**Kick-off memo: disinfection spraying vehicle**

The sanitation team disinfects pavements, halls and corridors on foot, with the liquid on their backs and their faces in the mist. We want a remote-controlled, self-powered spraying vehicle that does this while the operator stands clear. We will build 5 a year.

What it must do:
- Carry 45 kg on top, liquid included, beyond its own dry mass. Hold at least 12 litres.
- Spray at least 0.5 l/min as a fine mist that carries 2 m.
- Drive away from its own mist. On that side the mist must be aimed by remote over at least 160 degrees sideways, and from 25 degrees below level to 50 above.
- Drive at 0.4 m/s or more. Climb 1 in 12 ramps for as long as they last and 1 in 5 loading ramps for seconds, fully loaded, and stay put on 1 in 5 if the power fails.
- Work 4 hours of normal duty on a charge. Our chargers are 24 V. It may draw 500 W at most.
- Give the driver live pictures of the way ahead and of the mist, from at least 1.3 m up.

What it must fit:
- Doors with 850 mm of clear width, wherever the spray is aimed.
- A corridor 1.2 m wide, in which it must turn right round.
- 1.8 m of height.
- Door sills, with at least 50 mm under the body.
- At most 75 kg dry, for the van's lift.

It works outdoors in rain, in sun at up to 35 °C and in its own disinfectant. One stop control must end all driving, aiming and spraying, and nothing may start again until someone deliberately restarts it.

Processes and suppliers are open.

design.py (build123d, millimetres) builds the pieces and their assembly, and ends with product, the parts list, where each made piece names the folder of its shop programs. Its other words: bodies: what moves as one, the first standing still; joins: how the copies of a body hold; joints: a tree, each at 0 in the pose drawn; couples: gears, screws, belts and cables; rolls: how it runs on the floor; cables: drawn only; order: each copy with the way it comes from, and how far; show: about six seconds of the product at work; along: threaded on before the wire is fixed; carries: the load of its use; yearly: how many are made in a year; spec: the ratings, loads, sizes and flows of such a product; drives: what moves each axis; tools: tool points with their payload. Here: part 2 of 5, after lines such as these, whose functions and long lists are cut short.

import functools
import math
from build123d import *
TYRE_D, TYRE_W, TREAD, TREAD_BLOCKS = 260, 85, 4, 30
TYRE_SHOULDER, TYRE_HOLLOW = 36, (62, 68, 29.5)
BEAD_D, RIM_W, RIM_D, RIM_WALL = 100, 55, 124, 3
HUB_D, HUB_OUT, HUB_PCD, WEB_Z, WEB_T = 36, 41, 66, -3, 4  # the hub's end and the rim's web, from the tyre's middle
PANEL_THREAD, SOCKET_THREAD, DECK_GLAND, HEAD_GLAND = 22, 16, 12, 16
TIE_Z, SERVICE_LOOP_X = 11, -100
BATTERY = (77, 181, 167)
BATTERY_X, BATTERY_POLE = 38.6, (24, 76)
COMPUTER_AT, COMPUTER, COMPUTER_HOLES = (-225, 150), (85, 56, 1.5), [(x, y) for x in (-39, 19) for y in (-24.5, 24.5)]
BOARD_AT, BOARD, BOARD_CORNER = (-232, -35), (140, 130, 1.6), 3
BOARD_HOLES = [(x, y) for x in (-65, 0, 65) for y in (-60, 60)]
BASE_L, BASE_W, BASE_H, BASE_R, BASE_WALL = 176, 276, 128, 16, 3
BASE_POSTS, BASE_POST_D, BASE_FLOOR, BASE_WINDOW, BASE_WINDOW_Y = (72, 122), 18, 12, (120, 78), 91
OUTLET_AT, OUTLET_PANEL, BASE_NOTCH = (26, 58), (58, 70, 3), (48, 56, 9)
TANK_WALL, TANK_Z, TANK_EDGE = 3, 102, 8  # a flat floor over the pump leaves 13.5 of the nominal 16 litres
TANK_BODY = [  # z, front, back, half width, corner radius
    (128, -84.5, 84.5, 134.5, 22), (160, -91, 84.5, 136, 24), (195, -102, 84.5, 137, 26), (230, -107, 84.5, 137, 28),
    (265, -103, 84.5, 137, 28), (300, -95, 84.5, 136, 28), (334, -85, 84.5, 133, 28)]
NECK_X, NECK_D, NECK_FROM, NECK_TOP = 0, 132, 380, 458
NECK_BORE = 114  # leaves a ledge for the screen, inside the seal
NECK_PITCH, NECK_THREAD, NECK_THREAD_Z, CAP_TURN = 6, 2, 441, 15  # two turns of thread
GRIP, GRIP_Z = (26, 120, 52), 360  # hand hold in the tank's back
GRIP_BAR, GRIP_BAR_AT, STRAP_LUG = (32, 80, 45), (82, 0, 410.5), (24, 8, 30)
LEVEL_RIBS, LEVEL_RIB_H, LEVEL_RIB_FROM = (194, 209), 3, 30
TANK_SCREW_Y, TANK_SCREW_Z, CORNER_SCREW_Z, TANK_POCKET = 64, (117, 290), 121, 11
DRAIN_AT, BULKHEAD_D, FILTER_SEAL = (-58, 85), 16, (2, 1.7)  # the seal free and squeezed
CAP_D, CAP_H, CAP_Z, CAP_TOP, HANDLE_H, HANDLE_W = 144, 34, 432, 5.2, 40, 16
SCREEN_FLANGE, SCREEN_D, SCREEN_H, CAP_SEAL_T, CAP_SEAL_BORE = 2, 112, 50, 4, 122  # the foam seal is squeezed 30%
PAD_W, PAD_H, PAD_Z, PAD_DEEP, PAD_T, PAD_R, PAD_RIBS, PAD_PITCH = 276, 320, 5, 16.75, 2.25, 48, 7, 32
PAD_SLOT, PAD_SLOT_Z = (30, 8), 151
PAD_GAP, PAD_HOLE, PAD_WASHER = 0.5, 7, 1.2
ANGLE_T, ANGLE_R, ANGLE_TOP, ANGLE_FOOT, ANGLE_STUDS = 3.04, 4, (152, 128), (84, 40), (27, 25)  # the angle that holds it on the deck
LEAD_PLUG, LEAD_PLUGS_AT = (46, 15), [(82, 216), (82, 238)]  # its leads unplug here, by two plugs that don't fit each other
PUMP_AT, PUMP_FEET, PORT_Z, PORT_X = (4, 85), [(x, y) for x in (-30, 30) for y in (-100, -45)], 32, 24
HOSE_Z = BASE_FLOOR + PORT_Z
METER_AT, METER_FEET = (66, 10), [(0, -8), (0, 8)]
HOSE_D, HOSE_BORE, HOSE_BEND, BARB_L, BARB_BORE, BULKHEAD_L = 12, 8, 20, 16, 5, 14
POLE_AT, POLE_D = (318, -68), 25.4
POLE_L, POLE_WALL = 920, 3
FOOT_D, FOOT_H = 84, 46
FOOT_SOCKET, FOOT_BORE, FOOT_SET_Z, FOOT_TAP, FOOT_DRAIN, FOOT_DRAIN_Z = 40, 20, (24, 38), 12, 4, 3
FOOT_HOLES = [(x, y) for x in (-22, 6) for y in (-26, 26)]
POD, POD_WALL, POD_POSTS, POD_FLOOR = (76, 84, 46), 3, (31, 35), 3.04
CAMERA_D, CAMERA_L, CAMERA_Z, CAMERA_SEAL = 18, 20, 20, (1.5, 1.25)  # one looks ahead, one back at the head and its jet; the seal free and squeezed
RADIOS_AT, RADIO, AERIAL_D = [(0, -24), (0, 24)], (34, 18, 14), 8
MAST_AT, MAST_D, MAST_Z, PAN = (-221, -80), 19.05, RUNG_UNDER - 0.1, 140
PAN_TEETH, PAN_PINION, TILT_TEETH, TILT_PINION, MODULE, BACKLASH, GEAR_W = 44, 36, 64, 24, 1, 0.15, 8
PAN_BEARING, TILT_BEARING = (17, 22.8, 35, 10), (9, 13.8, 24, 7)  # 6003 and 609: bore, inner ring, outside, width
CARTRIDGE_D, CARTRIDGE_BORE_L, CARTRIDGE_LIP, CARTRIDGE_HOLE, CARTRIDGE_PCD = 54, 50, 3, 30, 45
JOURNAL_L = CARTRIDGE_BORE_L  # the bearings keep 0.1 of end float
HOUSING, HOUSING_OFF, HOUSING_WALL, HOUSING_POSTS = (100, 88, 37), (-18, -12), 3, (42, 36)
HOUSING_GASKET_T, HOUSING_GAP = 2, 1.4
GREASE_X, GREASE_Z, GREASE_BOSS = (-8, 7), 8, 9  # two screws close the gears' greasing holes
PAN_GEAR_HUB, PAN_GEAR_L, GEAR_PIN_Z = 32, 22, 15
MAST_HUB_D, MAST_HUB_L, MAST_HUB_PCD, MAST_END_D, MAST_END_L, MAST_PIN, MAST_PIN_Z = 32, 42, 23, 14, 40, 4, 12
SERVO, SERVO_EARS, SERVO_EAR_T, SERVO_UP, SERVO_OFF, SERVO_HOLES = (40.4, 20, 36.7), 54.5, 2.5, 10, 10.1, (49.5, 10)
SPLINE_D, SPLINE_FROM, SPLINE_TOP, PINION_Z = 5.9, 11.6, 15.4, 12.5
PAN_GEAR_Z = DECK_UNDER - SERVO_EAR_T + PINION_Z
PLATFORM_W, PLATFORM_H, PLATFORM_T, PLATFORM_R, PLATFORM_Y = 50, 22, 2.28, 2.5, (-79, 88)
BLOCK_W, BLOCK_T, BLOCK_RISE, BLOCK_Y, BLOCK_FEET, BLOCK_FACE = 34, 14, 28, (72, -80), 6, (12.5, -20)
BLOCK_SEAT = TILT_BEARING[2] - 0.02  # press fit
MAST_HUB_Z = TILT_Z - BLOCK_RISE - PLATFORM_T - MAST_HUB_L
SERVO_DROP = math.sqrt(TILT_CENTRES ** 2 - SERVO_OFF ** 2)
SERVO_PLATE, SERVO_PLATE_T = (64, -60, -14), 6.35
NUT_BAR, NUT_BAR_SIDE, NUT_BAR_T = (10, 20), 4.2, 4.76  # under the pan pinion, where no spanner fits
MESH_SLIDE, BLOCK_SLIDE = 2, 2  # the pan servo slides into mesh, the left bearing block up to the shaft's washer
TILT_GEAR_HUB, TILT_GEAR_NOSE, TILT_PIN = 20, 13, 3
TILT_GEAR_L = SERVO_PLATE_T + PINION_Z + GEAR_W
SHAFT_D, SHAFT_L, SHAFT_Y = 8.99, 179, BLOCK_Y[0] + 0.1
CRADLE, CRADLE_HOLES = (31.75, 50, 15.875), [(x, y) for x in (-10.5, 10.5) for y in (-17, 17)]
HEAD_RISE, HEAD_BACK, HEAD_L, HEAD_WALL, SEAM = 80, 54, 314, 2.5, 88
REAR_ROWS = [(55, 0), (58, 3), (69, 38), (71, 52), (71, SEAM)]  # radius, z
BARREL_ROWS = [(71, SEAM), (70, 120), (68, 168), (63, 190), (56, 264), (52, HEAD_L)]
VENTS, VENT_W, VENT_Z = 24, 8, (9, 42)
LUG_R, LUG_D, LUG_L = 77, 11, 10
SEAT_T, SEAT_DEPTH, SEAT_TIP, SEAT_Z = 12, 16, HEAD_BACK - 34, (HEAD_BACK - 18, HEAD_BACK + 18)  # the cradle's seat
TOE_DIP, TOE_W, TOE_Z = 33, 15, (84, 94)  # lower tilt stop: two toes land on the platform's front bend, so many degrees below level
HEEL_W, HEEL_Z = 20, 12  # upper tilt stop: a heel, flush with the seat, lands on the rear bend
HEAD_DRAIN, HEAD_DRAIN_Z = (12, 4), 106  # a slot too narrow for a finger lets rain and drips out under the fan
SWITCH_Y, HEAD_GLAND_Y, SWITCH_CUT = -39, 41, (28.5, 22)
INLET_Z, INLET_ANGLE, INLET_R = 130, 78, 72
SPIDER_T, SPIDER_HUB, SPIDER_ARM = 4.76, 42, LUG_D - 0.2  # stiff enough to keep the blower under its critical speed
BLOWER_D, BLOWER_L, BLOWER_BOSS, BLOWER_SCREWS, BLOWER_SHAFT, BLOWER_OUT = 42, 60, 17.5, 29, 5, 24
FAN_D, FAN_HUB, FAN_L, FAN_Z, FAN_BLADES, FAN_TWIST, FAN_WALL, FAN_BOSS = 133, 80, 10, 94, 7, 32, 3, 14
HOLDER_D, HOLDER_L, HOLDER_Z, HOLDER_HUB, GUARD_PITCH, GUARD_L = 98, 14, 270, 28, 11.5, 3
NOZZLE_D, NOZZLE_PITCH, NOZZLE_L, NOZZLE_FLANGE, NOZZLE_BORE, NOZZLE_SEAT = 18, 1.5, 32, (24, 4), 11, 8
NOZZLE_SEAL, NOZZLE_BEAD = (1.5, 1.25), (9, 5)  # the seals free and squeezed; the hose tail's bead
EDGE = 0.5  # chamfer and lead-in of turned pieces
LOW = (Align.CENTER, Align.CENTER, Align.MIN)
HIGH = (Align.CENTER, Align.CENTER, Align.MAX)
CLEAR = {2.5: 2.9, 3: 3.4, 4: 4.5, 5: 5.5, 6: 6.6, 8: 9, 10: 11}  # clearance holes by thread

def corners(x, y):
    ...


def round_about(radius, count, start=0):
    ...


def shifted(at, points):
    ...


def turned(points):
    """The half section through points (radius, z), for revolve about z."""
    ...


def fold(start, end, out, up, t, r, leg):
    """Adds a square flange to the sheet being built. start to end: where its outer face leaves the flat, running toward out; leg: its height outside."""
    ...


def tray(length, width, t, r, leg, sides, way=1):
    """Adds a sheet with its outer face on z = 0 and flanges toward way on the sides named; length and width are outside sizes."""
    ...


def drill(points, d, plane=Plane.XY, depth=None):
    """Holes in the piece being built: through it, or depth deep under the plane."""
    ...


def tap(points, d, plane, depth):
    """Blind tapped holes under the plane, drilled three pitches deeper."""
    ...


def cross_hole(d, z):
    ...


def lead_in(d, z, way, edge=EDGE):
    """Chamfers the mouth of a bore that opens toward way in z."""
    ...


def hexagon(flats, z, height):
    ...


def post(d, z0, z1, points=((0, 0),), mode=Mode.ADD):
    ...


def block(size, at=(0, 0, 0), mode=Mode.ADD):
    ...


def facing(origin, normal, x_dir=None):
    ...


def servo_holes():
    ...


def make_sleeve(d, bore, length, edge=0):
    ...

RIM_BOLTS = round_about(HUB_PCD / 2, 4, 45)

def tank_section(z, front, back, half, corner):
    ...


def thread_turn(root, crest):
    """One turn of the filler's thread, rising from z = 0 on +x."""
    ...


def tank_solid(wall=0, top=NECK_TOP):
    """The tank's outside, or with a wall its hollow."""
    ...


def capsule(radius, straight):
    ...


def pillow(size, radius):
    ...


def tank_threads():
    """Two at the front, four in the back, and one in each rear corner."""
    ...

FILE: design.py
def make_tank():
    _, _, back, half, corner = TANK_BODY[2]
    with BuildPart() as tank:
        add(tank_solid())
        for z in LEVEL_RIBS:
            extrude(tank_section(z, LEVEL_RIB_FROM, back + 1.2, half + 1.2, corner + 1), LEVEL_RIB_H)
        with Locations((back - GRIP[0] + STRAP_LUG[0] / 2 - 2, 0, GRIP_Z - GRIP[2] / 2 + STRAP_LUG[2] / 2 - 2)):
            add(pillow(STRAP_LUG, 3))
        add(tank_solid(TANK_WALL, NECK_TOP - TANK_WALL), mode=Mode.SUBTRACT)
        drill([(NECK_X, 0)], NECK_BORE, Plane.XY.offset(NECK_TOP), 2 * TANK_WALL)
        drill([DRAIN_AT], BULKHEAD_D + 0.5, facing((0, 0, TANK_Z + 2 * TANK_WALL), (0, 0, 1), (1, 0, 0)), 3 * TANK_WALL)
    return tank.part


def make_lance_clip():
    with BuildPart() as clip:
        with BuildSketch() as outline:
            Polygon((-20, 8), (18, 8), (18, -32), (4, -32), (4, -8), (-20, -8), align=None)
            fillet(outline.vertices(), 3)
        extrude(amount=11)
        with Locations(Pos(11, -18, 8) * Rot(90, 0, 0)):
            Cylinder(4, 30, mode=Mode.SUBTRACT)  # the lance lies here
        post(5.04, 1 - TANK_POCKET, 0)  # peg
    return clip.part


def make_sprayer_base():
    wide, high, deep = OUTLET_PANEL
    seats = tank_threads()[:4] + tank_threads()[6:]
    with BuildPart() as base:
        with BuildSketch():
            RectangleRounded(BASE_L, BASE_W, BASE_R)
        extrude(amount=BASE_H)
        with BuildSketch():
            RectangleRounded(BASE_L - 2 * BASE_WALL, BASE_W - 2 * BASE_WALL, BASE_R - BASE_WALL)
        extrude(amount=BASE_H, mode=Mode.SUBTRACT)
        with BuildSketch(Plane.XY.offset(BASE_FLOOR)):  # the floor stands clear of the deck; spills leave by its window, where a hand reaches the suction filter's nut
            RectangleRounded(BASE_L - BASE_WALL, BASE_W - BASE_WALL, BASE_R)
            with Locations((0, BASE_WINDOW_Y)):
                RectangleRounded(*BASE_WINDOW, 8, mode=Mode.SUBTRACT)
        extrude(amount=-BASE_WALL)
        post(BASE_POST_D, 0, TANK_Z, corners(*BASE_POSTS))  # the tank stands on these
        with Locations(*corners(BASE_POSTS[0] + 7, BASE_POSTS[1]), *corners(BASE_POSTS[0], BASE_POSTS[1] + 7)):
            Box(14, 14, TANK_Z, align=LOW)
        post(10, 1, BASE_FLOOR, shifted(PUMP_AT, PUMP_FEET))
        drill(shifted(PUMP_AT, PUMP_FEET), 4, Plane.XY.offset(BASE_FLOOR), 9)
        drill(shifted(METER_AT, METER_FEET), CLEAR[4])
        with Locations(*seats[:4]):  # lands between wall and tank
            Cylinder(6, 2, align=LOW)
        with Locations(*seats[4:]):
            Cylinder(5, 6, align=LOW)
        with Locations(*seats):
            Cylinder(CLEAR[5] / 2, 20, mode=Mode.SUBTRACT)
        block((wide + 2 * BASE_WALL, 2 * deep, high + BASE_WALL), (OUTLET_AT[0] + 6, BASE_WALL - BASE_W / 2, 0))
        block((wide, 2 * deep, high), (OUTLET_AT[0] + 6, -BASE_W / 2, 0), Mode.SUBTRACT)
        for way in (-1, 1):  # the leads pass the left notch
            block((BASE_NOTCH[1] - 6, 14, BASE_NOTCH[2]), (BASE_NOTCH[0] - 10, way * BASE_W / 2, 0), Mode.SUBTRACT)
        drill([(0, 0)], BULKHEAD_D + 0.5, facing((OUTLET_AT[0], -BASE_W / 2, OUTLET_AT[1]), (0, -1, 0)), 12)
    return base.part


def make_sprayer_angle():  # the tank's two front screws hold it against the base, and two wing nuts on the deck; y is up
    (wide, high), (foot, leg), bend = ANGLE_TOP, ANGLE_FOOT, ANGLE_R + ANGLE_T
    side = [(foot / 2, bend), (foot / 2, leg), (wide / 2, high - 26), (wide / 2, high)]
    with BuildPart() as angle:
        with BuildSketch() as outline:
            Polygon(*side, *[(-x, y) for x, y in side[::-1]], align=None)
            fillet([v for v in outline.vertices() if v.Y > leg], 8)
        extrude(amount=ANGLE_T)
        fold((-foot / 2, bend, 0), (foot / 2, bend, 0), (0, -1, 0), (0, 0, 1), ANGLE_T, ANGLE_R, leg)
        drill([(way * TANK_SCREW_Y, TANK_SCREW_Z[0]) for way in (-1, 1)], CLEAR[6])
        drill([(way * ANGLE_STUDS[0], ANGLE_STUDS[1]) for way in (-1, 1)], CLEAR[6], Plane.XZ)
    return angle.part


def make_tank_cap():
    with BuildPart() as cap:
        Cylinder(CAP_D / 2, CAP_H, align=LOW)
        fillet(cap.edges().group_by(Axis.Z)[-1], 3)
        with BuildSketch(Plane.XZ) as handle:
            with Locations((0, CAP_H - 4)):
                Rectangle(CAP_D - 2, HANDLE_H + 4, align=(Align.CENTER, Align.MIN))
            fillet(handle.vertices().group_by(Axis.Y)[-1], 30)
            with Locations((0, CAP_H + 16)):
                SlotOverall(102, 26, mode=Mode.SUBTRACT)
                Rectangle(6, 30)
        extrude(amount=HANDLE_W / 2, both=True)
        bore = NECK_D / 2 + NECK_THREAD + 0.5
        Cylinder(bore, CAP_H - CAP_TOP, align=LOW, mode=Mode.SUBTRACT)
        with Locations(*[(0, 0, NECK_THREAD_Z - CAP_Z - 2.55 + k * NECK_PITCH) for k in (0, 1)]):
            add(thread_turn(bore, bore - NECK_THREAD))
        drill([(0, 30)], 2)  # air hole
    return cap.part


def make_cap_seal():
    with BuildPart() as seal:
        Cylinder(NECK_D / 2, CAP_SEAL_T, align=LOW)
        Hole(CAP_SEAL_BORE / 2)
    return seal.part


def make_filler_screen():
    r, flange = SCREEN_D / 2, CAP_SEAL_BORE / 2 - 1
    with BuildPart() as screen:
        revolve(turned([(0, -SCREEN_H), (r - 10, -SCREEN_H), (r, -4), (r, 0), (flange, 0), (flange, SCREEN_FLANGE),
                        (r - 2, SCREEN_FLANGE), (r - 2, -4), (r - 12, 2 - SCREEN_H), (0, 2 - SCREEN_H)]))
        with BuildSketch(Plane.XY.offset(-SCREEN_H)):
            with GridLocations(36, 5, 2, 11):
                Rectangle(32, 1.5)
        extrude(amount=2, mode=Mode.SUBTRACT)
    return screen.part


def pad_solid(wall=0):
    """The back pad's outside, or with a wall the tool's face; z runs out from the tank, y up."""
    def outline(inset, z):
        with BuildSketch(Plane.XY.offset(z), mode=Mode.PRIVATE) as face:
            with Locations((0, PAD_H / 2)):
                Rectangle(PAD_W - 2 * inset, PAD_H - 2 * inset)
            fillet(face.vertices().group_by(Axis.Y)[-1], PAD_R - inset)
            fillet(face.vertices().group_by(Axis.Y)[0], 22 - inset)
        return face.sketch.face()

    with BuildPart() as pad:
        extrude(outline(wall, 0), PAD_DEEP - wall, taper=10)
        fillet(pad.edges().group_by(Axis.Z)[-1], 8 - wall)
        for k in range(PAD_RIBS + 1):  # flutes between the ribs
            x = (k - PAD_RIBS / 2) * PAD_PITCH
            with Locations(Pos(x, PAD_H / 2 - 6, PAD_DEEP + 8) * Rot(90, 0, 0)):
                add(capsule(13 + wall, PAD_H - (96 if 0 < k < PAD_RIBS else 124)), mode=Mode.SUBTRACT)
        with Locations(*[(x, y, PAD_DEEP - wall) for x, y in pad_screws()]):  # lands for the washers
            Cone(15 - 0.4 * wall, 9 - 0.4 * wall, 6, align=HIGH)
    return pad.part


def pad_screws():
    return [(y, z - PAD_Z) for y in (-TANK_SCREW_Y, TANK_SCREW_Y) for z in TANK_SCREW_Z]


def make_back_pad():
    with BuildPart() as pad:
        add(pad_solid())
        add(pad_solid(PAD_T), mode=Mode.SUBTRACT)
        for at, reach in zip(pad_screws(), 2 * (0, BASE_L / 2 - TANK_BODY[0][2])):  # its bosses stand on base and tank
            post(12, -PAD_GAP - reach, PAD_DEEP - 1, [at])
        drill(pad_screws(), PAD_HOLE)
        with BuildSketch():  # slots for the waist belt
            with Locations(*[(way * 2.5 * PAD_PITCH, PAD_SLOT_Z - PAD_Z) for way in (-1, 1)]):
                SlotOverall(*PAD_SLOT, 90)
        extrude(amount=PAD_DEEP, mode=Mode.SUBTRACT)
    return pad.part


# Spray head

def shell(rows, floor):
    """The half section of a wall under the smooth outline through rows."""
    with BuildSketch(Plane.XZ, mode=Mode.PRIVATE) as section:
        with BuildLine():
            inner = [(r - HEAD_WALL, z) for r, z in rows]
            if floor:
                inner = [(rows[1][0] - HEAD_WALL - 0.2, HEAD_WALL), *inner[2:]]
                FilletPolyline((0, 0), *rows[:1], *rows[1:], radius=3)
                FilletPolyline(*inner, radius=3)
                Polyline(inner[0], (0, HEAD_WALL), (0, 0))
            else:
                FilletPolyline(*rows, radius=100)
                FilletPolyline(*inner, radius=100)
                Line(rows[0], inner[0])
            Line(rows[-1], inner[-1])
        make_face()
    return section.sketch


def lugs(start, way):
    """Adds the four screw lugs at the seam."""
    with BuildSketch(Plane.XY.offset(start), mode=Mode.PRIVATE) as lug:
        with PolarLocations(LUG_R, 4):
            Circle(LUG_D / 2)
            Rectangle(LUG_R - REAR_ROWS[-1][0] + 1.5, LUG_D, align=(Align.MAX, Align.CENTER))
    extrude(lug.sketch, LUG_L, dir=(0, 0, way))


def make_head_rear():
    pad = HEAD_RISE - CRADLE[2] / 2
    bend, dip = PLATFORM_R + PLATFORM_T, math.radians(TOE_DIP)
    sole = HEAD_RISE + (BLOCK_RISE + bend) * math.cos(dip) - (PLATFORM_W / 2 - bend) * math.sin(dip) - bend
    with BuildPart() as rear:
        revolve(shell(REAR_ROWS, True))
        with BuildSketch(Plane.XY.offset(VENT_Z[0])):
            with PolarLocations(REAR_ROWS[2][0] - 4, VENTS - 5, 3 * 360 / VENTS, 360 * (VENTS - 5) / VENTS):
                Rectangle(24, VENT_W)
        extrude(amount=VENT_Z[1] - VENT_Z[0], mode=Mode.SUBTRACT)
        with BuildSketch(Plane.XZ):  # seat for the cradle
            Polygon((pad, SEAT_Z[0]), (pad, SEAT_Z[1]), (pad - SEAT_T, SEAT_Z[1]), (pad - SEAT_DEPTH, SEAT_TIP), align=None)
        extrude(amount=CRADLE[1] / 2, both=True)
        with BuildSketch(*[Plane.XZ.offset(way * (CRADLE[1] - TOE_W) / 2) for way in (-1, 1)]):  # toes either side of the lowest lug, ribbed back along the seat
            Polygon((pad - SEAT_DEPTH, SEAT_TIP), (pad, SEAT_Z[1]), (sole, TOE_Z[0]), (sole, TOE_Z[1]), (pad, SEAM), (pad - SEAT_T, SEAM), (pad - SEAT_DEPTH, SEAT_Z[1]), align=None)
        extrude(amount=TOE_W / 2, both=True)
        with BuildSketch(Plane.XZ):  # heel
            back, front = [(r - HEAD_WALL / 2, z) for r, z in REAR_ROWS[1:3]]
            Polygon(back, (pad, HEEL_Z), (pad, front[1]), front, align=None)
        extrude(amount=HEEL_W / 2, both=True)
        drill(CRADLE_HOLES, 5, facing((pad, 0, HEAD_BACK), (1, 0, 0), (0, 0, 1)), 10)
        lugs(SEAM, -1)
        with Locations((0, 0, SEAM)):
            for turn in (0, 90):
                Box(2 * LUG_R + LUG_D, SPIDER_ARM + 0.4, SPIDER_T, rotation=(0, 0, turn), align=HIGH, mode=Mode.SUBTRACT)
        drill(round_about(LUG_R, 4), CLEAR[3])
        with Locations((0, SWITCH_Y)):
            Box(*SWITCH_CUT, 2 * HEAD_WALL, mode=Mode.SUBTRACT)
        drill([(0, HEAD_GLAND_Y)], HEAD_GLAND + 0.3, Plane.XY.offset(HEAD_WALL), HEAD_WALL)
        drill([(0, 0)], CLEAR[3], Plane.XY.offset(HEAD_WALL), HEAD_WALL)
    return rear.part


def inlet_plane():
    return Plane(Rot(0, 0, INLET_ANGLE) * Pos(INLET_R, 0, INLET_Z) * Rot(0, 90, 0))


def make_head_barrel():
    with BuildPart() as barrel:
        revolve(shell(BARREL_ROWS, False))
        lugs(SEAM, 1)
        drill(round_about(LUG_R, 4), 4, facing((0, 0, SEAM), (0, 0, -1)), 8)
        r = HOLDER_D / 2  # seat of the nozzle holder
        revolve(turned([(r + 5.5, HOLDER_Z - 12), (r - 2, HOLDER_Z - 4), (r - 2, HOLDER_Z), (r + 0.2, HOLDER_Z), (r + 0.2, HOLDER_Z + HOLDER_L), (r + 3.5, HOLDER_Z + HOLDER_L)]))
        with Locations((0, 0, HOLDER_Z)):
            Cylinder(r + 0.2, HEAD_L, align=LOW, mode=Mode.SUBTRACT)
        with Locations(inlet_plane().location):
            Cylinder(14, 7, align=HIGH)
        drill([(0, 0)], BULKHEAD_D + 0.5, inlet_plane(), 10)
        with BuildSketch(facing((BARREL_ROWS[0][0], 0, HEAD_DRAIN_Z), (1, 0, 0), (0, 0, 1))):  # drain
            SlotOverall(*HEAD_DRAIN)
        extrude(amount=-2 * HEAD_WALL, mode=Mode.SUBTRACT)
    return barrel.part


# Wheels: the axle is z, the outside +z

def make_tyre():
    shoulder, flat = TYRE_SHOULDER, TYRE_W / 2 - TYRE_SHOULDER
    hoop = TYRE_D / 2 - shoulder
    floor = [(hoop + (shoulder - TREAD) * math.cos(a), flat + (shoulder - TREAD) * math.sin(a)) for a in map(math.radians, (0, 20, 44, 72))]
    with BuildPart() as tyre:
        with BuildSketch(Plane.XZ):
            with BuildLine():
                Polyline((floor[0][0], 0), *floor)
                ThreePointArc(floor[-1], (hoop - 12, TYRE_W / 2), (RIM_D / 2 + 0.5, RIM_W / 2 + 5))
                Polyline((RIM_D / 2 + 0.5, RIM_W / 2 + 5), (RIM_D / 2 + 0.5, RIM_W / 2), (BEAD_D / 2, RIM_W / 2), (BEAD_D / 2, RIM_W / 2 - 13), (BEAD_D / 2 + 16, RIM_W / 2 - 13), (BEAD_D / 2 + 16, 0), (floor[0][0], 0))
            make_face()
            mirror(about=Plane.XZ)
            with Locations(((TYRE_D + BEAD_D) / 4, 0)):
                RectangleRounded(*TYRE_HOLLOW, mode=Mode.SUBTRACT)
        revolve()
        diamond, bar, blocks = Face(Wire.make_polygon([(-9.5, 0), (0, -11), (9.5, 0), (0, 11)])), Face.make_rect(13, 14), []
        for row, (lean, side) in enumerate([(58, -1), (30, -1), (10, -1), (0, 0), (10, 1), (30, 1), (58, 1)]):
            seat = Pos(hoop, 0, side * flat) * Rot(0, 90 - side * lean, 0) * Pos(0, 0, shoulder - (1.4 if side else 0.35))
            blocks += [Rot(0, 0, 360 * (k + row / 2 + 0.2) / TREAD_BLOCKS) * seat * (bar if row % 6 == 0 else diamond) for k in range(TREAD_BLOCKS)]
        extrude(blocks, -TREAD - 2.5, clean=False)
    return tyre.part


def make_inner_tube():
    middle = (TYRE_D + BEAD_D) / 4
    with BuildPart() as tube:
        with BuildSketch(Plane.XZ):
            with Locations((middle, 0)):
                RectangleRounded(TYRE_HOLLOW[0] - 0.4, TYRE_HOLLOW[1] - 0.4, TYRE_HOLLOW[2] - 0.2)
                RectangleRounded(TYRE_HOLLOW[0] - 4, TYRE_HOLLOW[1] - 4, TYRE_HOLLOW[2] - 2, mode=Mode.SUBTRACT)
        revolve()
        with Locations(Pos(0, 33.3, 6) * Rot(-90, 0, 0)):
            Cylinder(3.5, middle - TYRE_HOLLOW[0] / 2 - 32, align=LOW)  # valve
        with Locations((0, 36, 2)):
            Cylinder(4, 30, align=LOW)
    return tube.part


def make_rim():
    r, half = BEAD_D / 2, RIM_W / 2
    with BuildPart() as rim:
        revolve(turned([(r - RIM_WALL, -half - RIM_WALL), (RIM_D / 2, -half - RIM_WALL), (RIM_D / 2, -half), (r, -half), (r, half), (RIM_D / 2, half),
                        (RIM_D / 2, half + RIM_WALL + 2), (RIM_D / 2 - 3, half + RIM_WALL + 2), (RIM_D / 2 - 5, half + RIM_WALL), (r - RIM_WALL, half + RIM_WALL - 2)]))
        post(2 * r - 2, WEB_Z, WEB_Z + WEB_T)
        post(HUB_D + 2 * RIM_WALL, WEB_Z, half - 4)
        with BuildSketch(Plane.XY.offset(WEB_Z)):  # spokes
            with PolarLocations(r - 16, 8, 22.5):
                Rectangle(30, 3)
        extrude(amount=half - 4 - WEB_Z)
        Hole(HUB_D / 2 + 0.1)
        lead_in(HUB_D + 0.2, WEB_Z, -1, 2 * EDGE)
        drill(RIM_BOLTS, CLEAR[6])
        drill([(0, 0)], 9, facing((0, r + 1, 6), (0, 1, 0)), 6)
    return rim.part


def make_motor_spider():
    with BuildPart() as spider:
        with BuildSketch() as outline:
            Circle(SPIDER_HUB / 2)
            for turn in (0, 90):
                SlotCenterToCenter(2 * LUG_R, SPIDER_ARM, turn)
            fillet([v for v in outline.vertices() if math.hypot(v.X, v.Y) < SPIDER_HUB], 5)
        extrude(amount=SPIDER_T)
        Hole(BLOWER_BOSS / 2 + 0.15)
        drill(round_about(BLOWER_SCREWS / 2, 2, 45) + round_about(LUG_R, 4), CLEAR[3])
    return spider.part


def d_section(d, flat):
    with BuildSketch(mode=Mode.PRIVATE) as section:
        Circle(d / 2)
        with Locations((flat, 0)):
            Rectangle(d, d, align=(Align.MIN, Align.CENTER), mode=Mode.SUBTRACT)
    return section.sketch


def make_fan():
    with BuildSketch() as blade:
        Circle(FAN_D / 2)
        Circle(FAN_HUB / 2 - 1, mode=Mode.SUBTRACT)
        Polygon((0, 0), (FAN_D, -8), (FAN_D, 8), align=None, mode=Mode.INTERSECT)
    with BuildPart() as vane:
        add(Solid.extrude_linear_with_rotation(blade.face(), (0, 0, 0), (0, 0, FAN_L), -FAN_TWIST))
        for turn, way in ((1, -1), (-FAN_TWIST - 1, 1)):  # blunt edges
            split(bisect_by=facing((0, 0, 0), Vector(0, way).rotate(Axis.Z, turn)))
    with BuildPart() as fan:
        Cylinder(FAN_HUB / 2, FAN_L, align=LOW)
        with PolarLocations(0, FAN_BLADES, 10):
            add(vane.part)
        post(FAN_HUB - 2 * FAN_WALL, FAN_WALL, FAN_L, mode=Mode.SUBTRACT)
        post(FAN_BOSS, 0, FAN_BOSS)
        extrude(d_section(BLOWER_SHAFT + 0.1, BLOWER_SHAFT / 2 - 0.45), FAN_BOSS, mode=Mode.SUBTRACT)
    return fan.part


def make_blower_motor():
    with BuildPart() as motor:
        post(BLOWER_D, -BLOWER_L, 0)
        fillet(motor.edges().filter_by(GeomType.CIRCLE), 1)
        post(BLOWER_BOSS, 0, 4.5)
        for y in (-13, 13):
            block((4, 0.6, 6), (0, y, -BLOWER_L - 6))
        drill(round_about(BLOWER_SCREWS / 2, 2, 45), 3, depth=5)
        post(BLOWER_SHAFT + 0.1, -20, 4.5, mode=Mode.SUBTRACT)
    return motor.part


def make_blower_shaft():
    with BuildPart() as shaft:
        post(BLOWER_SHAFT, -20, FAN_Z - SEAM + SPIDER_T)
        extrude(d_section(BLOWER_SHAFT, BLOWER_SHAFT / 2 - 0.5), BLOWER_OUT)
    return shaft.part


def make_nozzle_holder():
    with BuildPart() as holder:
        with BuildSketch():
            Circle(HOLDER_D / 2)
            Circle(HOLDER_D / 2 - HEAD_WALL, mode=Mode.SUBTRACT)
            Circle(HOLDER_HUB / 2)
            with PolarLocations((HOLDER_D + HOLDER_HUB) / 4 - 1, 9):  # vanes
                Rectangle((HOLDER_D - HOLDER_HUB) / 2, 2)
            Circle(NOZZLE_D / 2 + 0.2, mode=Mode.SUBTRACT)
        extrude(amount=HOLDER_L)
        with BuildSketch():
            for ring in (1, 2):  # finger guard
                Circle(HOLDER_D / 2 - GUARD_PITCH * ring)
                Circle(HOLDER_D / 2 - GUARD_PITCH * ring - 2, mode=Mode.SUBTRACT)
        extrude(amount=GUARD_L)
    return holder.part


def nozzle_outline():
    """Radius and z of the nozzle body's outside, from the hose's end forward."""
    flange, back = NOZZLE_FLANGE[0] / 2, -NOZZLE_FLANGE[1]
    bead, behind = NOZZLE_BEAD[0] / 2, back - BARB_L + NOZZLE_BEAD[1]
    return [(HOSE_BORE / 2 - 0.6, back - BARB_L), (bead, behind - 1), (bead, behind), (HOSE_BORE / 2, behind), (HOSE_BORE / 2, back), (flange, back), (flange, 0),
            (NOZZLE_D / 2, 0), (NOZZLE_D / 2, NOZZLE_L - 1), (NOZZLE_D / 2 - 1, NOZZLE_L)]


def make_nozzle_body():
    outline = nozzle_outline()
    with BuildPart() as body:
        revolve(turned([*outline, (NOZZLE_BORE / 2, NOZZLE_L), (NOZZLE_BORE / 2, NOZZLE_SEAT), (BARB_BORE / 2, NOZZLE_SEAT - 0.3 * (NOZZLE_BORE - BARB_BORE)), (BARB_BORE / 2, outline[0][1])]))
    return body.part


def make_nozzle_strainer():  # its check valve stops drip and siphoning when the pump stands
    with BuildPart() as strainer:
        post(10, -18, 0)
        post(15, 0, 1)
        post(8, -17, 1, mode=Mode.SUBTRACT)
        for z in range(-15, -2, 3):
            block((12, 5, 1), (0, 0, z), Mode.SUBTRACT)
    return strainer.part


def make_nozzle_tip():
    with BuildPart() as tip:
        revolve(turned([(3.5, 0), (7.5, 0), (7.5, 2), (5.5, 2), (5, 7), (1.5, 7), (0.6, 6), (0.6, 5), (3.5, 3)]))
    return tip.part


def make_nozzle_cap():
    with BuildPart() as cap:
        post(24, -10, 6.5)
        chamfer(cap.edges().group_by(Axis.Z)[-1], 2)
        post(3, -10, 2, round_about(12, 8))
        post(NOZZLE_D, -10, 4.5, mode=Mode.SUBTRACT)
        Hole(5.7)
    return cap.part


def make_rocker_housing():
    length, width = SWITCH_CUT
    with BuildPart() as housing:
        block((length + 2.5, width + 3, 2.2))
        block((length - 0.3, width - 0.3, 17), (0, 0, -17))
        with BuildSketch(Plane.XZ):  # snap wedges
            Polygon((length / 2 - 0.2, -HEAD_WALL), (length / 2 + 0.6, -HEAD_WALL - 0.2), (length / 2 - 0.2, -11), align=None)
            mirror(about=Plane.YZ)
        extrude(amount=5, both=True)
        block((length - 6, width - 6, 8), (0, 0, -4), Mode.SUBTRACT)
        for x, y in corners(6, 5.5):
            block((0.8, 6.3, 9), (x, y, -26))
    return housing.part


def make_rocker():
    half = SWITCH_CUT[0] / 2 - 3.1
    with BuildPart() as rocker:
        with BuildSketch(Plane.XZ):
            Polygon((-half, -4), (half, -4), (half, 6), (0, 3), (-half, 2.6), align=None)
        extrude(amount=SWITCH_CUT[1] / 2 - 3.1, both=True)
    return rocker.part


# Pan and tilt

def gear_outline(teeth):
    """Involute teeth, 20 degrees, one of them on +x."""
    pitch = MODULE * teeth / 2
    base = pitch * math.cos(math.radians(20))
    involute = lambda r: math.tan(t := math.acos(min(base / r, 1))) - t
    half = lambda r: math.degrees((math.pi * MODULE / 2 - BACKLASH) / (2 * pitch) + involute(pitch) - involute(r))
    radii, edges = (pitch - 1.25 * MODULE, pitch, pitch + MODULE), []
    flanks = [[Vector(r, 0).rotate(Axis.Z, 360 * k / teeth + way * half(r)) for r in radii[::-way]] for k in range(teeth) for way in (-1, 1)]
    for flank, after in zip(flanks, flanks[1:] + flanks[:1]):
        edges += [Edge.make_three_point_arc(*flank), Edge.make_line(flank[-1], after[0])]
    return Face(Wire(edges))


def make_pan_gear():
    with BuildPart() as gear:
        extrude(gear_outline(PAN_TEETH), GEAR_W, dir=(0, 0, 1))
        post(PAN_GEAR_HUB, GEAR_W, PAN_GEAR_L)
        Hole(MAST_D / 2 + 0.05)
        lead_in(MAST_D + 0.1, 0, -1)
        cross_hole(MAST_PIN, GEAR_PIN_Z)
    return gear.part


def make_tilt_gear():
    with BuildPart() as gear:
        extrude(gear_outline(TILT_TEETH), GEAR_W, dir=(0, 0, 1))
        post(TILT_GEAR_HUB, GEAR_W, TILT_GEAR_L - 1)
        post(TILT_GEAR_NOSE, TILT_GEAR_L - 1, TILT_GEAR_L)  # bears on the inner ring only
        Hole(TILT_BEARING[0] / 2)
        lead_in(TILT_BEARING[0], TILT_GEAR_L, 1)
        cross_hole(TILT_PIN, GEAR_PIN_Z)
    return gear.part


def spline(z, grow=0):
    """The servo's 25-tooth output."""
    return Face(Wire.make_polygon([Vector(SPLINE_D / 2 + grow - 0.3 * (k % 2), 0, z).rotate(Axis.Z, 7.2 * k) for k in range(50)]))


def make_pinion(teeth):
    with BuildPart() as pinion:
        extrude(Pos(0, 0, PINION_Z) * gear_outline(teeth), GEAR_W, dir=(0, 0, 1))
        extrude(spline(PINION_Z, 0.01), SPLINE_TOP - PINION_Z, dir=(0, 0, 1), mode=Mode.SUBTRACT)
        Hole(CLEAR[3] / 2)
        post(6.5, SPLINE_TOP + 2, PINION_Z + GEAR_W, mode=Mode.SUBTRACT)
    return pinion.part


def make_servo():
    middle = SERVO_OFF - SERVO[0] / 2
    with BuildPart() as servo:
        block(SERVO, (middle, 0, SERVO_UP - SERVO[2]))
        block((SERVO_EARS, SERVO[1], SERVO_EAR_T), (middle, 0, 0))
        fillet(servo.edges().filter_by(Axis.Z), 1)
        post(13, SERVO_UP, SPLINE_FROM)
        post(10, SERVO_UP, SPLINE_FROM, [(-8, 0)])
        post(SPLINE_D + 0.1, 0, SPLINE_FROM, mode=Mode.SUBTRACT)
        post(6, SERVO_UP - SERVO[2] - 3, SERVO_UP - SERVO[2])  # the lead leaves here
        drill(servo_holes(), 4.4)
    return servo.part


def make_servo_output():
    with BuildPart() as output:
        post(SPLINE_D, 0, SPLINE_FROM)
        extrude(spline(SPLINE_FROM, -0.01), SPLINE_TOP - SPLINE_FROM, dir=(0, 0, 1))
        post(3, SPLINE_TOP - 5, SPLINE_TOP, mode=Mode.SUBTRACT)
    return output.part


def make_servo_plug():
    with BuildPart() as plug:
        Box(14, 24, 11, align=HIGH)
        fillet(plug.edges().filter_by(Axis.Y), 2)
    return plug.part


def mast_outline():
    """Radius and z of the mast, from its foot up; z = 0 is the shoulder on the upper bearing."""
    journal, end, hub = PAN_BEARING[0] / 2 - 0.005, MAST_END_D / 2 - 0.015, MAST_HUB_Z - MAST_Z
    return [(journal - 0.8, -JOURNAL_L), (journal, 0.8 - JOURNAL_L), (journal, 0), (MAST_D / 2, 0), (MAST_D / 2, hub),
            (end, hub), (end, hub + MAST_END_L - 0.8), (end - 0.8, hub + MAST_END_L)]


MAST_PINS = (PAN_GEAR_Z + GEAR_PIN_Z - MAST_Z, MAST_HUB_Z + MAST_PIN_Z - MAST_Z)


def make_mast():
    outline = mast_outline()
    with BuildPart() as mast:
        revolve(turned([(0, outline[0][1]), *outline, (0, outline[-1][1])]))
        tap([(0, 0)], 6, facing((0, 0, outline[0][1]), (0, 0, -1)), 14)
        for z in MAST_PINS:
            cross_hole(MAST_PIN, z)
    return mast.part


def make_mast_hub():
    with BuildPart() as hub:
        add(make_sleeve(MAST_HUB_D, MAST_END_D, MAST_HUB_L, EDGE))
        tap(round_about(MAST_HUB_PCD / 2, 4, 45), 4, Plane.XY.offset(MAST_HUB_L), 10)
        cross_hole(MAST_PIN, MAST_PIN_Z)
    return hub.part


def make_cartridge():
    low = -CARTRIDGE_BORE_L - CARTRIDGE_LIP
    with BuildPart() as cartridge:
        with Locations((0, 0, low)):
            add(make_sleeve(CARTRIDGE_D, CARTRIDGE_HOLE, -low, EDGE))
        post(PAN_BEARING[2], -CARTRIDGE_BORE_L, 0, mode=Mode.SUBTRACT)
        lead_in(PAN_BEARING[2], 0, 1)
        tap(round_about(CARTRIDGE_PCD / 2, 4, 45), 4, Plane.XY, 10)
    return cartridge.part


BEARING_SPACER = (PAN_BEARING[2] - 0.3, CARTRIDGE_HOLE + 0.5, CARTRIDGE_BORE_L - 2 * PAN_BEARING[3] - 0.1)
MAST_SPACER = (22, PAN_BEARING[0] + 0.5, BEARING_SPACER[2])


def make_bearing_spacer():
    return make_sleeve(*BEARING_SPACER, EDGE)


def make_mast_spacer():  # between the inner rings
    return make_sleeve(*MAST_SPACER, EDGE)


def make_bearing_ring(sizes, outer):
    bore, ring, outside, width = sizes
    with BuildPart() as part:
        post(outside if outer else ring, 0, width)
        if outer:
            chamfer(part.edges().filter_by(GeomType.CIRCLE), 0.3)
        Hole((ring if outer else bore) / 2)
    return part.part


def grease_holes():
    return [Pos(x, -HOUSING[1] / 2, GREASE_Z) * Rot(90, 0, 0) for x in GREASE_X]


def make_gear_housing():
    length, width, height = HOUSING
    posts = corners(*HOUSING_POSTS)
    with BuildPart() as housing:
        block((length, width, height - HOUSING_GAP), (0, 0, HOUSING_GAP))
        fillet(housing.edges().filter_by(Axis.Z), 3)
        chamfer(housing.edges().group_by(Axis.Z)[-1], 1)
        block((length - 2 * HOUSING_WALL, width - 2 * HOUSING_WALL, height - HOUSING_WALL), mode=Mode.SUBTRACT)
        post(12, HOUSING_GAP, height - 1, posts)
        post(8, 0, HOUSING_GAP, posts)  # these stand on the deck and set the gasket's squeeze
        drill(posts, 5, facing((0, 0, 0), (0, 0, -1)), 10)
        drill([(-HOUSING_OFF[0], -HOUSING_OFF[1])], MAST_D + 1.5)
        with Locations(*[(x, (GREASE_BOSS - width) / 2, GREASE_Z - 5) for x in GREASE_X]):  # their bosses run up to the roof
            Box(10, GREASE_BOSS, height - GREASE_Z + 3, align=LOW)
        with Locations(*grease_holes()):
            Cylinder(2.5, GREASE_BOSS, align=HIGH, mode=Mode.SUBTRACT)
        for x in (-21, 24):  # blind grooves
            block((7, HOUSING_WALL, 15), (x, -width / 2, 4), Mode.SUBTRACT)
    return housing.part


def make_housing_gasket():
    with BuildPart() as gasket:
        with BuildSketch():
            RectangleRounded(*HOUSING[:2], 3)
            Rectangle(HOUSING[0] - 2 * HOUSING_WALL, HOUSING[1] - 2 * HOUSING_WALL, mode=Mode.SUBTRACT)
        extrude(amount=HOUSING_GASKET_T)
    return gasket.part


BLOCK_SCREWS = [(x, y - math.copysign(BLOCK_T / 2, y)) for y in BLOCK_Y for x in (-BLOCK_FEET, BLOCK_FEET)]
PLATFORM_MID = sum(PLATFORM_Y) / 2


def make_platform():
    with BuildPart() as platform:
        tray(PLATFORM_W, PLATFORM_Y[1] - PLATFORM_Y[0], PLATFORM_T, PLATFORM_R, PLATFORM_H, ("-x", "+x", "+y"), way=-1)
        drill(shifted((0, -PLATFORM_MID), BLOCK_SCREWS[2:] + round_about(MAST_HUB_PCD / 2, 4, 45)), CLEAR[4])
        with BuildSketch():
            with Locations(*shifted((0, -PLATFORM_MID), BLOCK_SCREWS[:2])):
                SlotCenterToCenter(BLOCK_SLIDE, CLEAR[4], 90)
        extrude(amount=-PLATFORM_T, mode=Mode.SUBTRACT)
    return platform.part


PLATE_SCREWS = [(way * BLOCK_FACE[0], BLOCK_FACE[1]) for way in (-1, 1)]


def make_bearing_block():
    with BuildPart() as part:
        with BuildSketch():
            Circle(BLOCK_W / 2)
            Rectangle(BLOCK_W, BLOCK_RISE, align=(Align.CENTER, Align.MAX))
        extrude(amount=-BLOCK_T)
        Hole(TILT_BEARING[2] / 2 - 2)
        drill([(0, 0)], BLOCK_SEAT, depth=TILT_BEARING[3])
        lead_in(BLOCK_SEAT, 0, 1)
        tap(PLATE_SCREWS, 4, Plane.XY, 8)
        tap([(-BLOCK_FEET, 0), (BLOCK_FEET, 0)], 4, facing((0, -BLOCK_RISE, -BLOCK_T / 2), (0, -1, 0), (1, 0, 0)), 9)
    return part.part


TILT_SERVO_SCREWS = shifted((SERVO_OFF, -SERVO_DROP), servo_holes())


def make_servo_plate():
    (width, low, high), neck = SERVO_PLATE, BLOCK_FACE[0] + 7
    with BuildPart() as plate:
        with BuildSketch() as outline:
            Polygon((-width / 2, low), (width / 2, low), (width / 2, high - 14), (neck, high), (-neck, high), (-width / 2, high - 14), align=None)
            fillet(outline.vertices(), 3)
            with Locations((0, -SERVO_DROP)):
                Rectangle(SERVO[0] + 0.6, SERVO[1] + 0.6, mode=Mode.SUBTRACT)
        extrude(amount=SERVO_PLATE_T)
        drill(PLATE_SCREWS, CLEAR[4])
        drill(TILT_SERVO_SCREWS, 4)  # tapped
    return plate.part


def make_nut_bar():
    with BuildPart() as bar:
        with BuildSketch():
            with Locations((NUT_BAR[0] / 2 - NUT_BAR_SIDE, 0)):
                RectangleRounded(*NUT_BAR, 2)
        extrude(amount=NUT_BAR_T)
        drill([(0, -SERVO_HOLES[1] / 2), (0, SERVO_HOLES[1] / 2)], 4)  # tapped
    return bar.part


SHAFT_PINS = (SHAFT_Y, SHAFT_Y - BLOCK_Y[1] + TILT_GEAR_L - GEAR_PIN_Z)


def make_tilt_shaft():
    with BuildPart() as shaft:
        post(SHAFT_D, 0, SHAFT_L)
        chamfer(shaft.edges().filter_by(GeomType.CIRCLE), 0.4)
        tap([(0, 0)], 4, facing((0, 0, 0), (0, 0, -1)), 11)
        for z in SHAFT_PINS:
            cross_hole(TILT_PIN, z)
    return shaft.part


def make_cradle():
    with BuildPart() as cradle:
        Box(*CRADLE)
        with Locations(*[facing((0, way * CRADLE[1] / 2, 0), (0, way, 0)).location for way in (-1, 1)]):
            CounterSinkHole(TILT_BEARING[0] / 2, TILT_BEARING[0] / 2 + EDGE, counter_sink_angle=90)
        drill(CRADLE_HOLES, CLEAR[4])
        cross_hole(TILT_PIN, 0)
    return cradle.part


# Pole and camera pod

def make_pole():
    return make_sleeve(POLE_D, POLE_D - 2 * POLE_WALL, POLE_L)

def make_pole_foot():
    with BuildPart() as foot:
        add(make_sleeve(FOOT_D, FOOT_BORE, FOOT_H, 2 * EDGE))
        post(POLE_D + 0.2, FOOT_H - FOOT_SOCKET, FOOT_H, mode=Mode.SUBTRACT)
        lead_in(POLE_D + 0.2, FOOT_H, 1, 2 * EDGE)
        tap(FOOT_HOLES, 6, facing((0, 0, 0), (0, 0, -1), (1, 0, 0)), FOOT_TAP)
        drill([(0, 0)], FOOT_DRAIN, facing((-FOOT_D / 2, 0, FOOT_DRAIN_Z), (-1, 0, 0)), FOOT_D / 2)  # rain that runs down the pole leaves here
        drill([(0, z) for z in FOOT_SET_Z], 8, facing((0, FOOT_D / 2, 0), (0, 1, 0), (-1, 0, 0)), FOOT_D / 2)  # tapped for the set screws
    return foot.part


def make_pod_base():
    """Welded on the pole's end; the two are the video transmitter's heat sink."""
    with BuildPart() as base:
        with BuildSketch():
            RectangleRounded(*POD[:2], 8)
        extrude(amount=POD_FLOOR)
        Hole(POLE_D / 2 - POLE_WALL)
        drill(corners(*POD_POSTS), CLEAR[3])
    return base.part


def camera_seats():
    return [Rot(0, 0, turn) * Pos(POD[0] / 2, 0, CAMERA_Z) * Rot(0, 90, 0) for turn in (0, 180)]


def make_pod_hood():
    length, width, height = POD
    with BuildPart() as hood:
        with BuildSketch(Plane.XY.offset(HOUSING_GAP)):
            RectangleRounded(length, width, 8)
        extrude(amount=height - HOUSING_GAP)
        chamfer(hood.edges().group_by(Axis.Z)[-1], 2)
        with BuildSketch():
            RectangleRounded(length - 2 * POD_WALL, width - 2 * POD_WALL, 8 - POD_WALL)
        extrude(amount=height - POD_WALL, mode=Mode.SUBTRACT)
        post(10, HOUSING_GAP, height - 2, corners(*POD_POSTS))
        post(7, 0, HOUSING_GAP, corners(*POD_POSTS))  # these stand on the base and set the gasket's squeeze
        drill(corners(*POD_POSTS), 4, facing((0, 0, 0), (0, 0, -1)), 8)
        drill([(0, CAMERA_Z)], CAMERA_D + 0.4, Plane.YZ)
        drill(RADIOS_AT, HEAD_GLAND + 0.3)
    return hood.part


def make_hood_gasket():
    with BuildPart() as gasket:
        with BuildSketch():
            RectangleRounded(*POD[:2], 8)
            RectangleRounded(POD[0] - 2 * POD_WALL, POD[1] - 2 * POD_WALL, 8 - POD_WALL, mode=Mode.SUBTRACT)
        extrude(amount=HOUSING_GASKET_T)
    return gasket.part


@functools.cache
def make_camera():  # its flange seats on z = 0
    with BuildPart() as camera:
        post(CAMERA_D + 6, 0, 4)
        post(12, 4, 7)  # lens
        fillet(camera.edges().group_by(Axis.Z)[-1], 2.5)
        post(CAMERA_D, -CAMERA_L, 0)
    return camera.part


@functools.cache
def make_radio():
    with BuildPart() as radio:
        block(RADIO)
        post(AERIAL_D, RADIO[2], 110)
        fillet(radio.edges().group_by(Axis.Z)[-1], 3)
    return radio.part


def make_stop_aerial():  # its stud passes the deck
    with BuildPart() as aerial:
        post(DECK_GLAND, -8, 0)
        post(24, 0, 10)
        post(AERIAL_D, 10, 80)
        fillet(aerial.edges().group_by(Axis.Z)[-1], 3)
    return aerial.part


# Liquid path

def barb(plane):
    """Adds a bought fitting's hose tail on the plane, without its barbs"""
    with Locations(plane.location):
        Cylinder(HOSE_BORE / 2, BARB_L, align=LOW)


def make_pump():  # its origin lies on the floor under the ports
    with BuildPart() as pump:
        block((2 * PORT_X, 44, 50), (0, 0, PORT_Z - 25))  # diaphragm head
        fillet(pump.edges().filter_by(Axis.Y), 8)
        block((30, 16, 30), (0, 30, PORT_Z - 20))  # pressure switch
        with Locations(Pos(0, -22, PORT_Z) * Rot(90, 0, 0)):
            Cylinder(22, 88, align=LOW)
        block((72, 68, 5), (0, (PUMP_FEET[0][1] + PUMP_FEET[1][1]) / 2, 0))
        block((24, 60, 8), (0, (PUMP_FEET[0][1] + PUMP_FEET[1][1]) / 2, 5))
        for way in (-1, 1):
            barb(facing((way * PORT_X, 0, PORT_Z), (way, 0, 0)))
        cross_hole(BARB_BORE, PORT_Z)
        drill(PUMP_FEET, CLEAR[4])
    return pump.part


METER_HALF = 14


def make_flow_meter():
    with BuildPart() as meter:
        block((26, 2 * METER_HALF, PORT_Z + 12))
        fillet(meter.edges().filter_by(Axis.Z), 5)
        for way in (-1, 1):
            barb(facing((0, way * METER_HALF, PORT_Z), (0, way, 0)))
        drill([(0, PORT_Z)], BARB_BORE, Plane.XZ)
        drill(METER_FEET, 4, facing((0, 0, 0), (0, 0, -1)), 9)
    return meter.part


CONNECTOR_L = 18


def make_bulkhead(strainer):
    """It seats on z = 0; thread and hose tail point down. Above is a strainer, or the union nut of the delivery hose."""
    with BuildPart() as fitting:
        post(BULKHEAD_D, -BULKHEAD_L, 0)
        barb(facing((0, 0, -BULKHEAD_L), (0, 0, -1)))
        if strainer:
            post(26, 0, 3)
            post(20, 3, 22)
            post(16, 3, 20, mode=Mode.SUBTRACT)
            for z in range(4, 19, 3):
                block((22, 9, 1), (0, 0, z), Mode.SUBTRACT)
        else:
            add(hexagon(22, 0, 5))
            post(19, 5, CONNECTOR_L)
            post(2.5, 6, CONNECTOR_L - 2, round_about(9.5, 8))
            post(HOSE_D + 0.2, CONNECTOR_L - 8, CONNECTOR_L, mode=Mode.SUBTRACT)
        post(BARB_BORE, -BULKHEAD_L - BARB_L, 12, mode=Mode.SUBTRACT)
    return fitting.part


HOSES = {  # the corners of each fixed hose: three in the sprayer's base, one in the head
    "suction": [(PUMP_AT[0] - PORT_X, PUMP_AT[1], HOSE_Z), (*DRAIN_AT, HOSE_Z), (*DRAIN_AT, TANK_Z + TANK_WALL + FILTER_SEAL[1] - BULKHEAD_L)],
    "pump": [(PUMP_AT[0] + PORT_X, PUMP_AT[1], HOSE_Z), (METER_AT[0], PUMP_AT[1], HOSE_Z), (METER_AT[0], METER_AT[1] + METER_HALF, HOSE_Z)],
    "outlet": [(METER_AT[0], METER_AT[1] - METER_HALF, HOSE_Z), (METER_AT[0], -50, HOSE_Z), (OUTLET_AT[0], -80, OUTLET_AT[1]),
               (OUTLET_AT[0], BULKHEAD_L + OUTLET_PANEL[2] - BASE_W / 2, OUTLET_AT[1])],
    "nozzle": [tuple(inlet_plane().from_local_coords((0, 0, -BULKHEAD_L))), (0, 0, INLET_Z), (0, 0, HOLDER_Z - NOZZLE_FLANGE[1])]}


def make_hose(name):
    points = HOSES[name]
    with BuildPart() as hose:
        with BuildLine() as way:
            FilletPolyline(*points, radius=HOSE_BEND)
        with BuildSketch(facing(points[0], Vector(points[1]) - Vector(points[0]))):
            Circle(HOSE_D / 2)
            Circle(HOSE_BORE / 2, mode=Mode.SUBTRACT)
        sweep(path=way.wire())
    return hose.part


def hose_ends(name):
    points = [Vector(p) for p in HOSES[name]]
    return [facing(a, b - a).offset(3).location for a, b in ((points[0], points[1]), (points[-1], points[-2]))]


@functools.cache
def make_hose_clip():
    with BuildPart() as clip:
        post(HOSE_D + 1.6, 0, 7)
        block((5, 3, 7), (HOSE_D / 2 + 2.5, 0, 0))
        Hole(HOSE_D / 2 - 0.02)
    return clip.part


@functools.cache
def make_tie_mount():
    with BuildPart() as mount:
        block((28, 28, 2))
        block((12, 12, 2.5), (0, 0, 2))
        with Locations(Pos(0, 0, TIE_Z) * Rot(0, 90, 0)):
            Cylinder(HOSE_D / 2 + 1.8, 8)
            Cylinder(HOSE_D / 2 + 0.3, 14, mode=Mode.SUBTRACT)
    return mount.part


# Bought electrics. Each unit's terminals: x, y and the height of their tops

UNIT_FOOT = 3
DRIVE_POLES = {"plus": (25, 8, 30), "minus": (25, -4, 30), "left a": (25, -16, 30), "left b": (25, -27, 30), "right a": (-25, 16, 30), "right b": (-25, 27, 30),
               "left encoder": (8, -27, 30), "right encoder": (-8, 27, 30), "left brake": (-4, -27, 30), "right brake": (4, 27, 30), "brake supply": (25, 27, 30), "usb": (-25, -10, 30)}
SHUNT_POLES = {"plus": (15, 0, 30), "minus": (-15, 0, 30)}
CONTACTOR_POLES = {"in": (0, 13, 62), "out": (0, -13, 62), "coil plus": (16, 11, 56), "coil minus": (16, -11, 56), "hold out": (-16, 11, 56), "hold in": (-16, -11, 56)}
FUSE_POLES = {"in": (-15, 0, 28), "out": (15, 0, 28)}
BATTERY_PLUG_POLES = {"battery plus": (-9, 16, 22), "battery minus": (-9, -16, 22), "plus": (9, 16, 22), "minus": (9, -16, 22)}
BLOCK_POLES = {"switched": (14, 32, 34), "drive": (-14, 32, 34), "12 V": (-14, -32, 34), "live": (14, 16, 34), "5 V": (-14, 16, 34), "stop": (14, 0, 34),
               "minus": (-14, 0, 34), "drive minus": (-14, -16, 34), "coil minus": (14, -16, 34), "charge": (14, -32, 34), "socket": (0, -32, 34)}
TWELVE_POLES, FIVE_POLES = {"in": (26, -20, 38), "out": (-26, 0, 38)}, {"in": (26, 0, 30), "out": (-26, 0, 30)}
RADIO_STOP_POLES = {"in": (14, 26, 32), "minus": (-14, 10, 32), "out": (-14, -26, 32), "aerial": (14, -26, 32)}


def make_unit(size, holes, poles, stud=6):
    """A case on a foot that reaches past its screws."""
    with BuildPart() as unit:
        block(size)
        fillet(unit.edges().filter_by(Axis.Z), 3)
        block((max(2 * abs(holes[0][0]) + 12, 16), max(2 * abs(holes[0][1]) + 12, 16), UNIT_FOOT))
        drill(holes, CLEAR[4])
        for x, y, top in poles.values():
            post(stud, size[2], top, [(x, y)])
    return unit.part


@functools.cache
def make_battery():
    with BuildPart() as battery:
        block(BATTERY)
        fillet(battery.edges().filter_by(Axis.Z), 4)
        chamfer(battery.edges().group_by(Axis.Z)[0], 1.5)
        post(12, BATTERY[2], BATTERY[2] + 6, [(BATTERY_POLE[0], way * BATTERY_POLE[1]) for way in (-1, 1)])
    return battery.part


COMPUTER_POLES = {"supply": (-30, -18, 8), "usb": (34, -10, 17), "serial": (-10, 22, 10)}


def make_computer():
    with BuildPart() as computer:
        with BuildSketch():
            RectangleRounded(*COMPUTER[:2], 3)
        extrude(amount=COMPUTER[2])
        drill(COMPUTER_HOLES, 2.75)
        for size, (x, y, top) in zip(((9, 7), (17, 32), (48, 5)), COMPUTER_POLES.values()):
            block((*size, top - COMPUTER[2]), (x, y, COMPUTER[2]))
        block((21, 16, 13.5), (33, 18, COMPUTER[2]))  # network socket
        block((18, 18, 8), (-12, 0, COMPUTER[2]))  # processor under its heat sink
    return computer.part


def make_board():
    with BuildPart() as board:
        with BuildSketch():
            RectangleRounded(*BOARD[:2], BOARD_CORNER)
        extrude(amount=BOARD[2])
        drill(BOARD_HOLES, 3.2)
    return board.part


SWITCH_DEEP, SOCKET_DEEP, SOCKET_COLLAR = 47, 24, (SOCKET_THREAD + 7, 8)


def make_panel_body(thread, collar, deep, poles):
    """The body of a panel switch or socket; the panel's face is z = 0."""
    with BuildPart() as body:
        post(thread + 7, 0, collar)
        post(thread, -13, 0)
        post(thread - 2, -deep + 5, -13)
        post(4, -deep, -deep + 5, round_about(thread / 4, poles))  # terminals
        post(thread - 6, collar - 8, collar, mode=Mode.SUBTRACT)
        post(thread - 3, collar - 8, collar - 6, mode=Mode.SUBTRACT)  # keeps the button, key or plug in
    return body.part


def make_stop_head():
    with BuildPart() as head:
        post(PANEL_THREAD - 3.2, 3, 4.9)
        post(PANEL_THREAD - 6.1, 3, 22)
        post(40, 22, 39)
        fillet(head.edges().group_by(Axis.Z)[-1], 9)
    return head.part


def make_start_head():
    with BuildPart() as head:
        post(PANEL_THREAD - 3.2, 3, 4.9)
        post(PANEL_THREAD - 6.1, 3, 12)
        fillet(head.edges().group_by(Axis.Z)[-1], 1)
    return head.part


def make_socket_cap():
    with BuildPart() as cap:
        post(SOCKET_COLLAR[0] + 4, 1, SOCKET_COLLAR[1] + 8)
        fillet(cap.edges().group_by(Axis.Z)[-1], 2)
        post(SOCKET_COLLAR[0], 1, SOCKET_COLLAR[1], mode=Mode.SUBTRACT)
        post(SOCKET_THREAD - 6.1, 2, SOCKET_COLLAR[1])  # carries the link
    return cap.part


def make_isolator_key():
    with BuildPart() as key:
        post(PANEL_THREAD - 3.2, 3, 4.9)
        post(PANEL_THREAD - 6.1, 3, 16)
        block((8, 42, 18), (0, 0, 14))
        fillet(key.edges().group_by(Axis.Z)[-1], 3)
    return key.part


def gland_top(thread):
    return thread + 8


@functools.cache
def make_gland(thread, bore=6.6):
    with BuildPart() as gland:
        post(thread + 4.5, 5, gland_top(thread))
        fillet(gland.edges().group_by(Axis.Z)[-1], 3.5)
        add(hexagon(thread + 3, 0, 5))
        post(thread, -8, 0)
        Hole(bore / 2)
    return gland.part


@functools.cache
def make_lead_plug():
    length, d = LEAD_PLUG
    with BuildPart() as plug:
        with Locations(Pos(0, 0, d / 2 + 1) * Rot(0, 90, 0)):
            Cylinder(d / 2, length)
        fillet(plug.edges().filter_by(GeomType.CIRCLE), 2)
        block((20, d + 3, d / 2))  # its self-adhesive clip
    return plug.part


LEAD_CLIP_X = 9


def make_lead_clip():
    with BuildPart() as clip:
        block((LEAD_CLIP_X + 5, 8, 1.5), ((LEAD_CLIP_X - 5) / 2, 0, 0))
        with Locations(Pos(LEAD_CLIP_X, 0, 3.5) * Rot(90, 0, 0)):
            Cylinder(3.2, 8)
            Cylinder(2, 8, mode=Mode.SUBTRACT)
        Hole(CLEAR[3] / 2)
    return clip.part


# Fasteners: screws bear on z = 0 and point down, nuts and washers stand on it

CAP_HEADS = {3: (5.5, 2.5), 4: (7, 3), 5: (8.5, 4), 6: (10, 5), 8: (13, 6)}  # head and key
BUTTON_HEADS = {2.5: (4.7, 1.5), 3: (5.7, 2), 4: (7.6, 2.5), 5: (9.5, 3)}
HEXAGONS = {3: (5.5, 2, 2.4, 4), 4: (7, 2.8, 3.2, 5), 6: (10, 4, 5.2, 7), 8: (13, 5.3, 6.8, 9.2), 10: (16, 6.4, 8.4, 11.4)}  # flats, bolt head, nut, lock nut
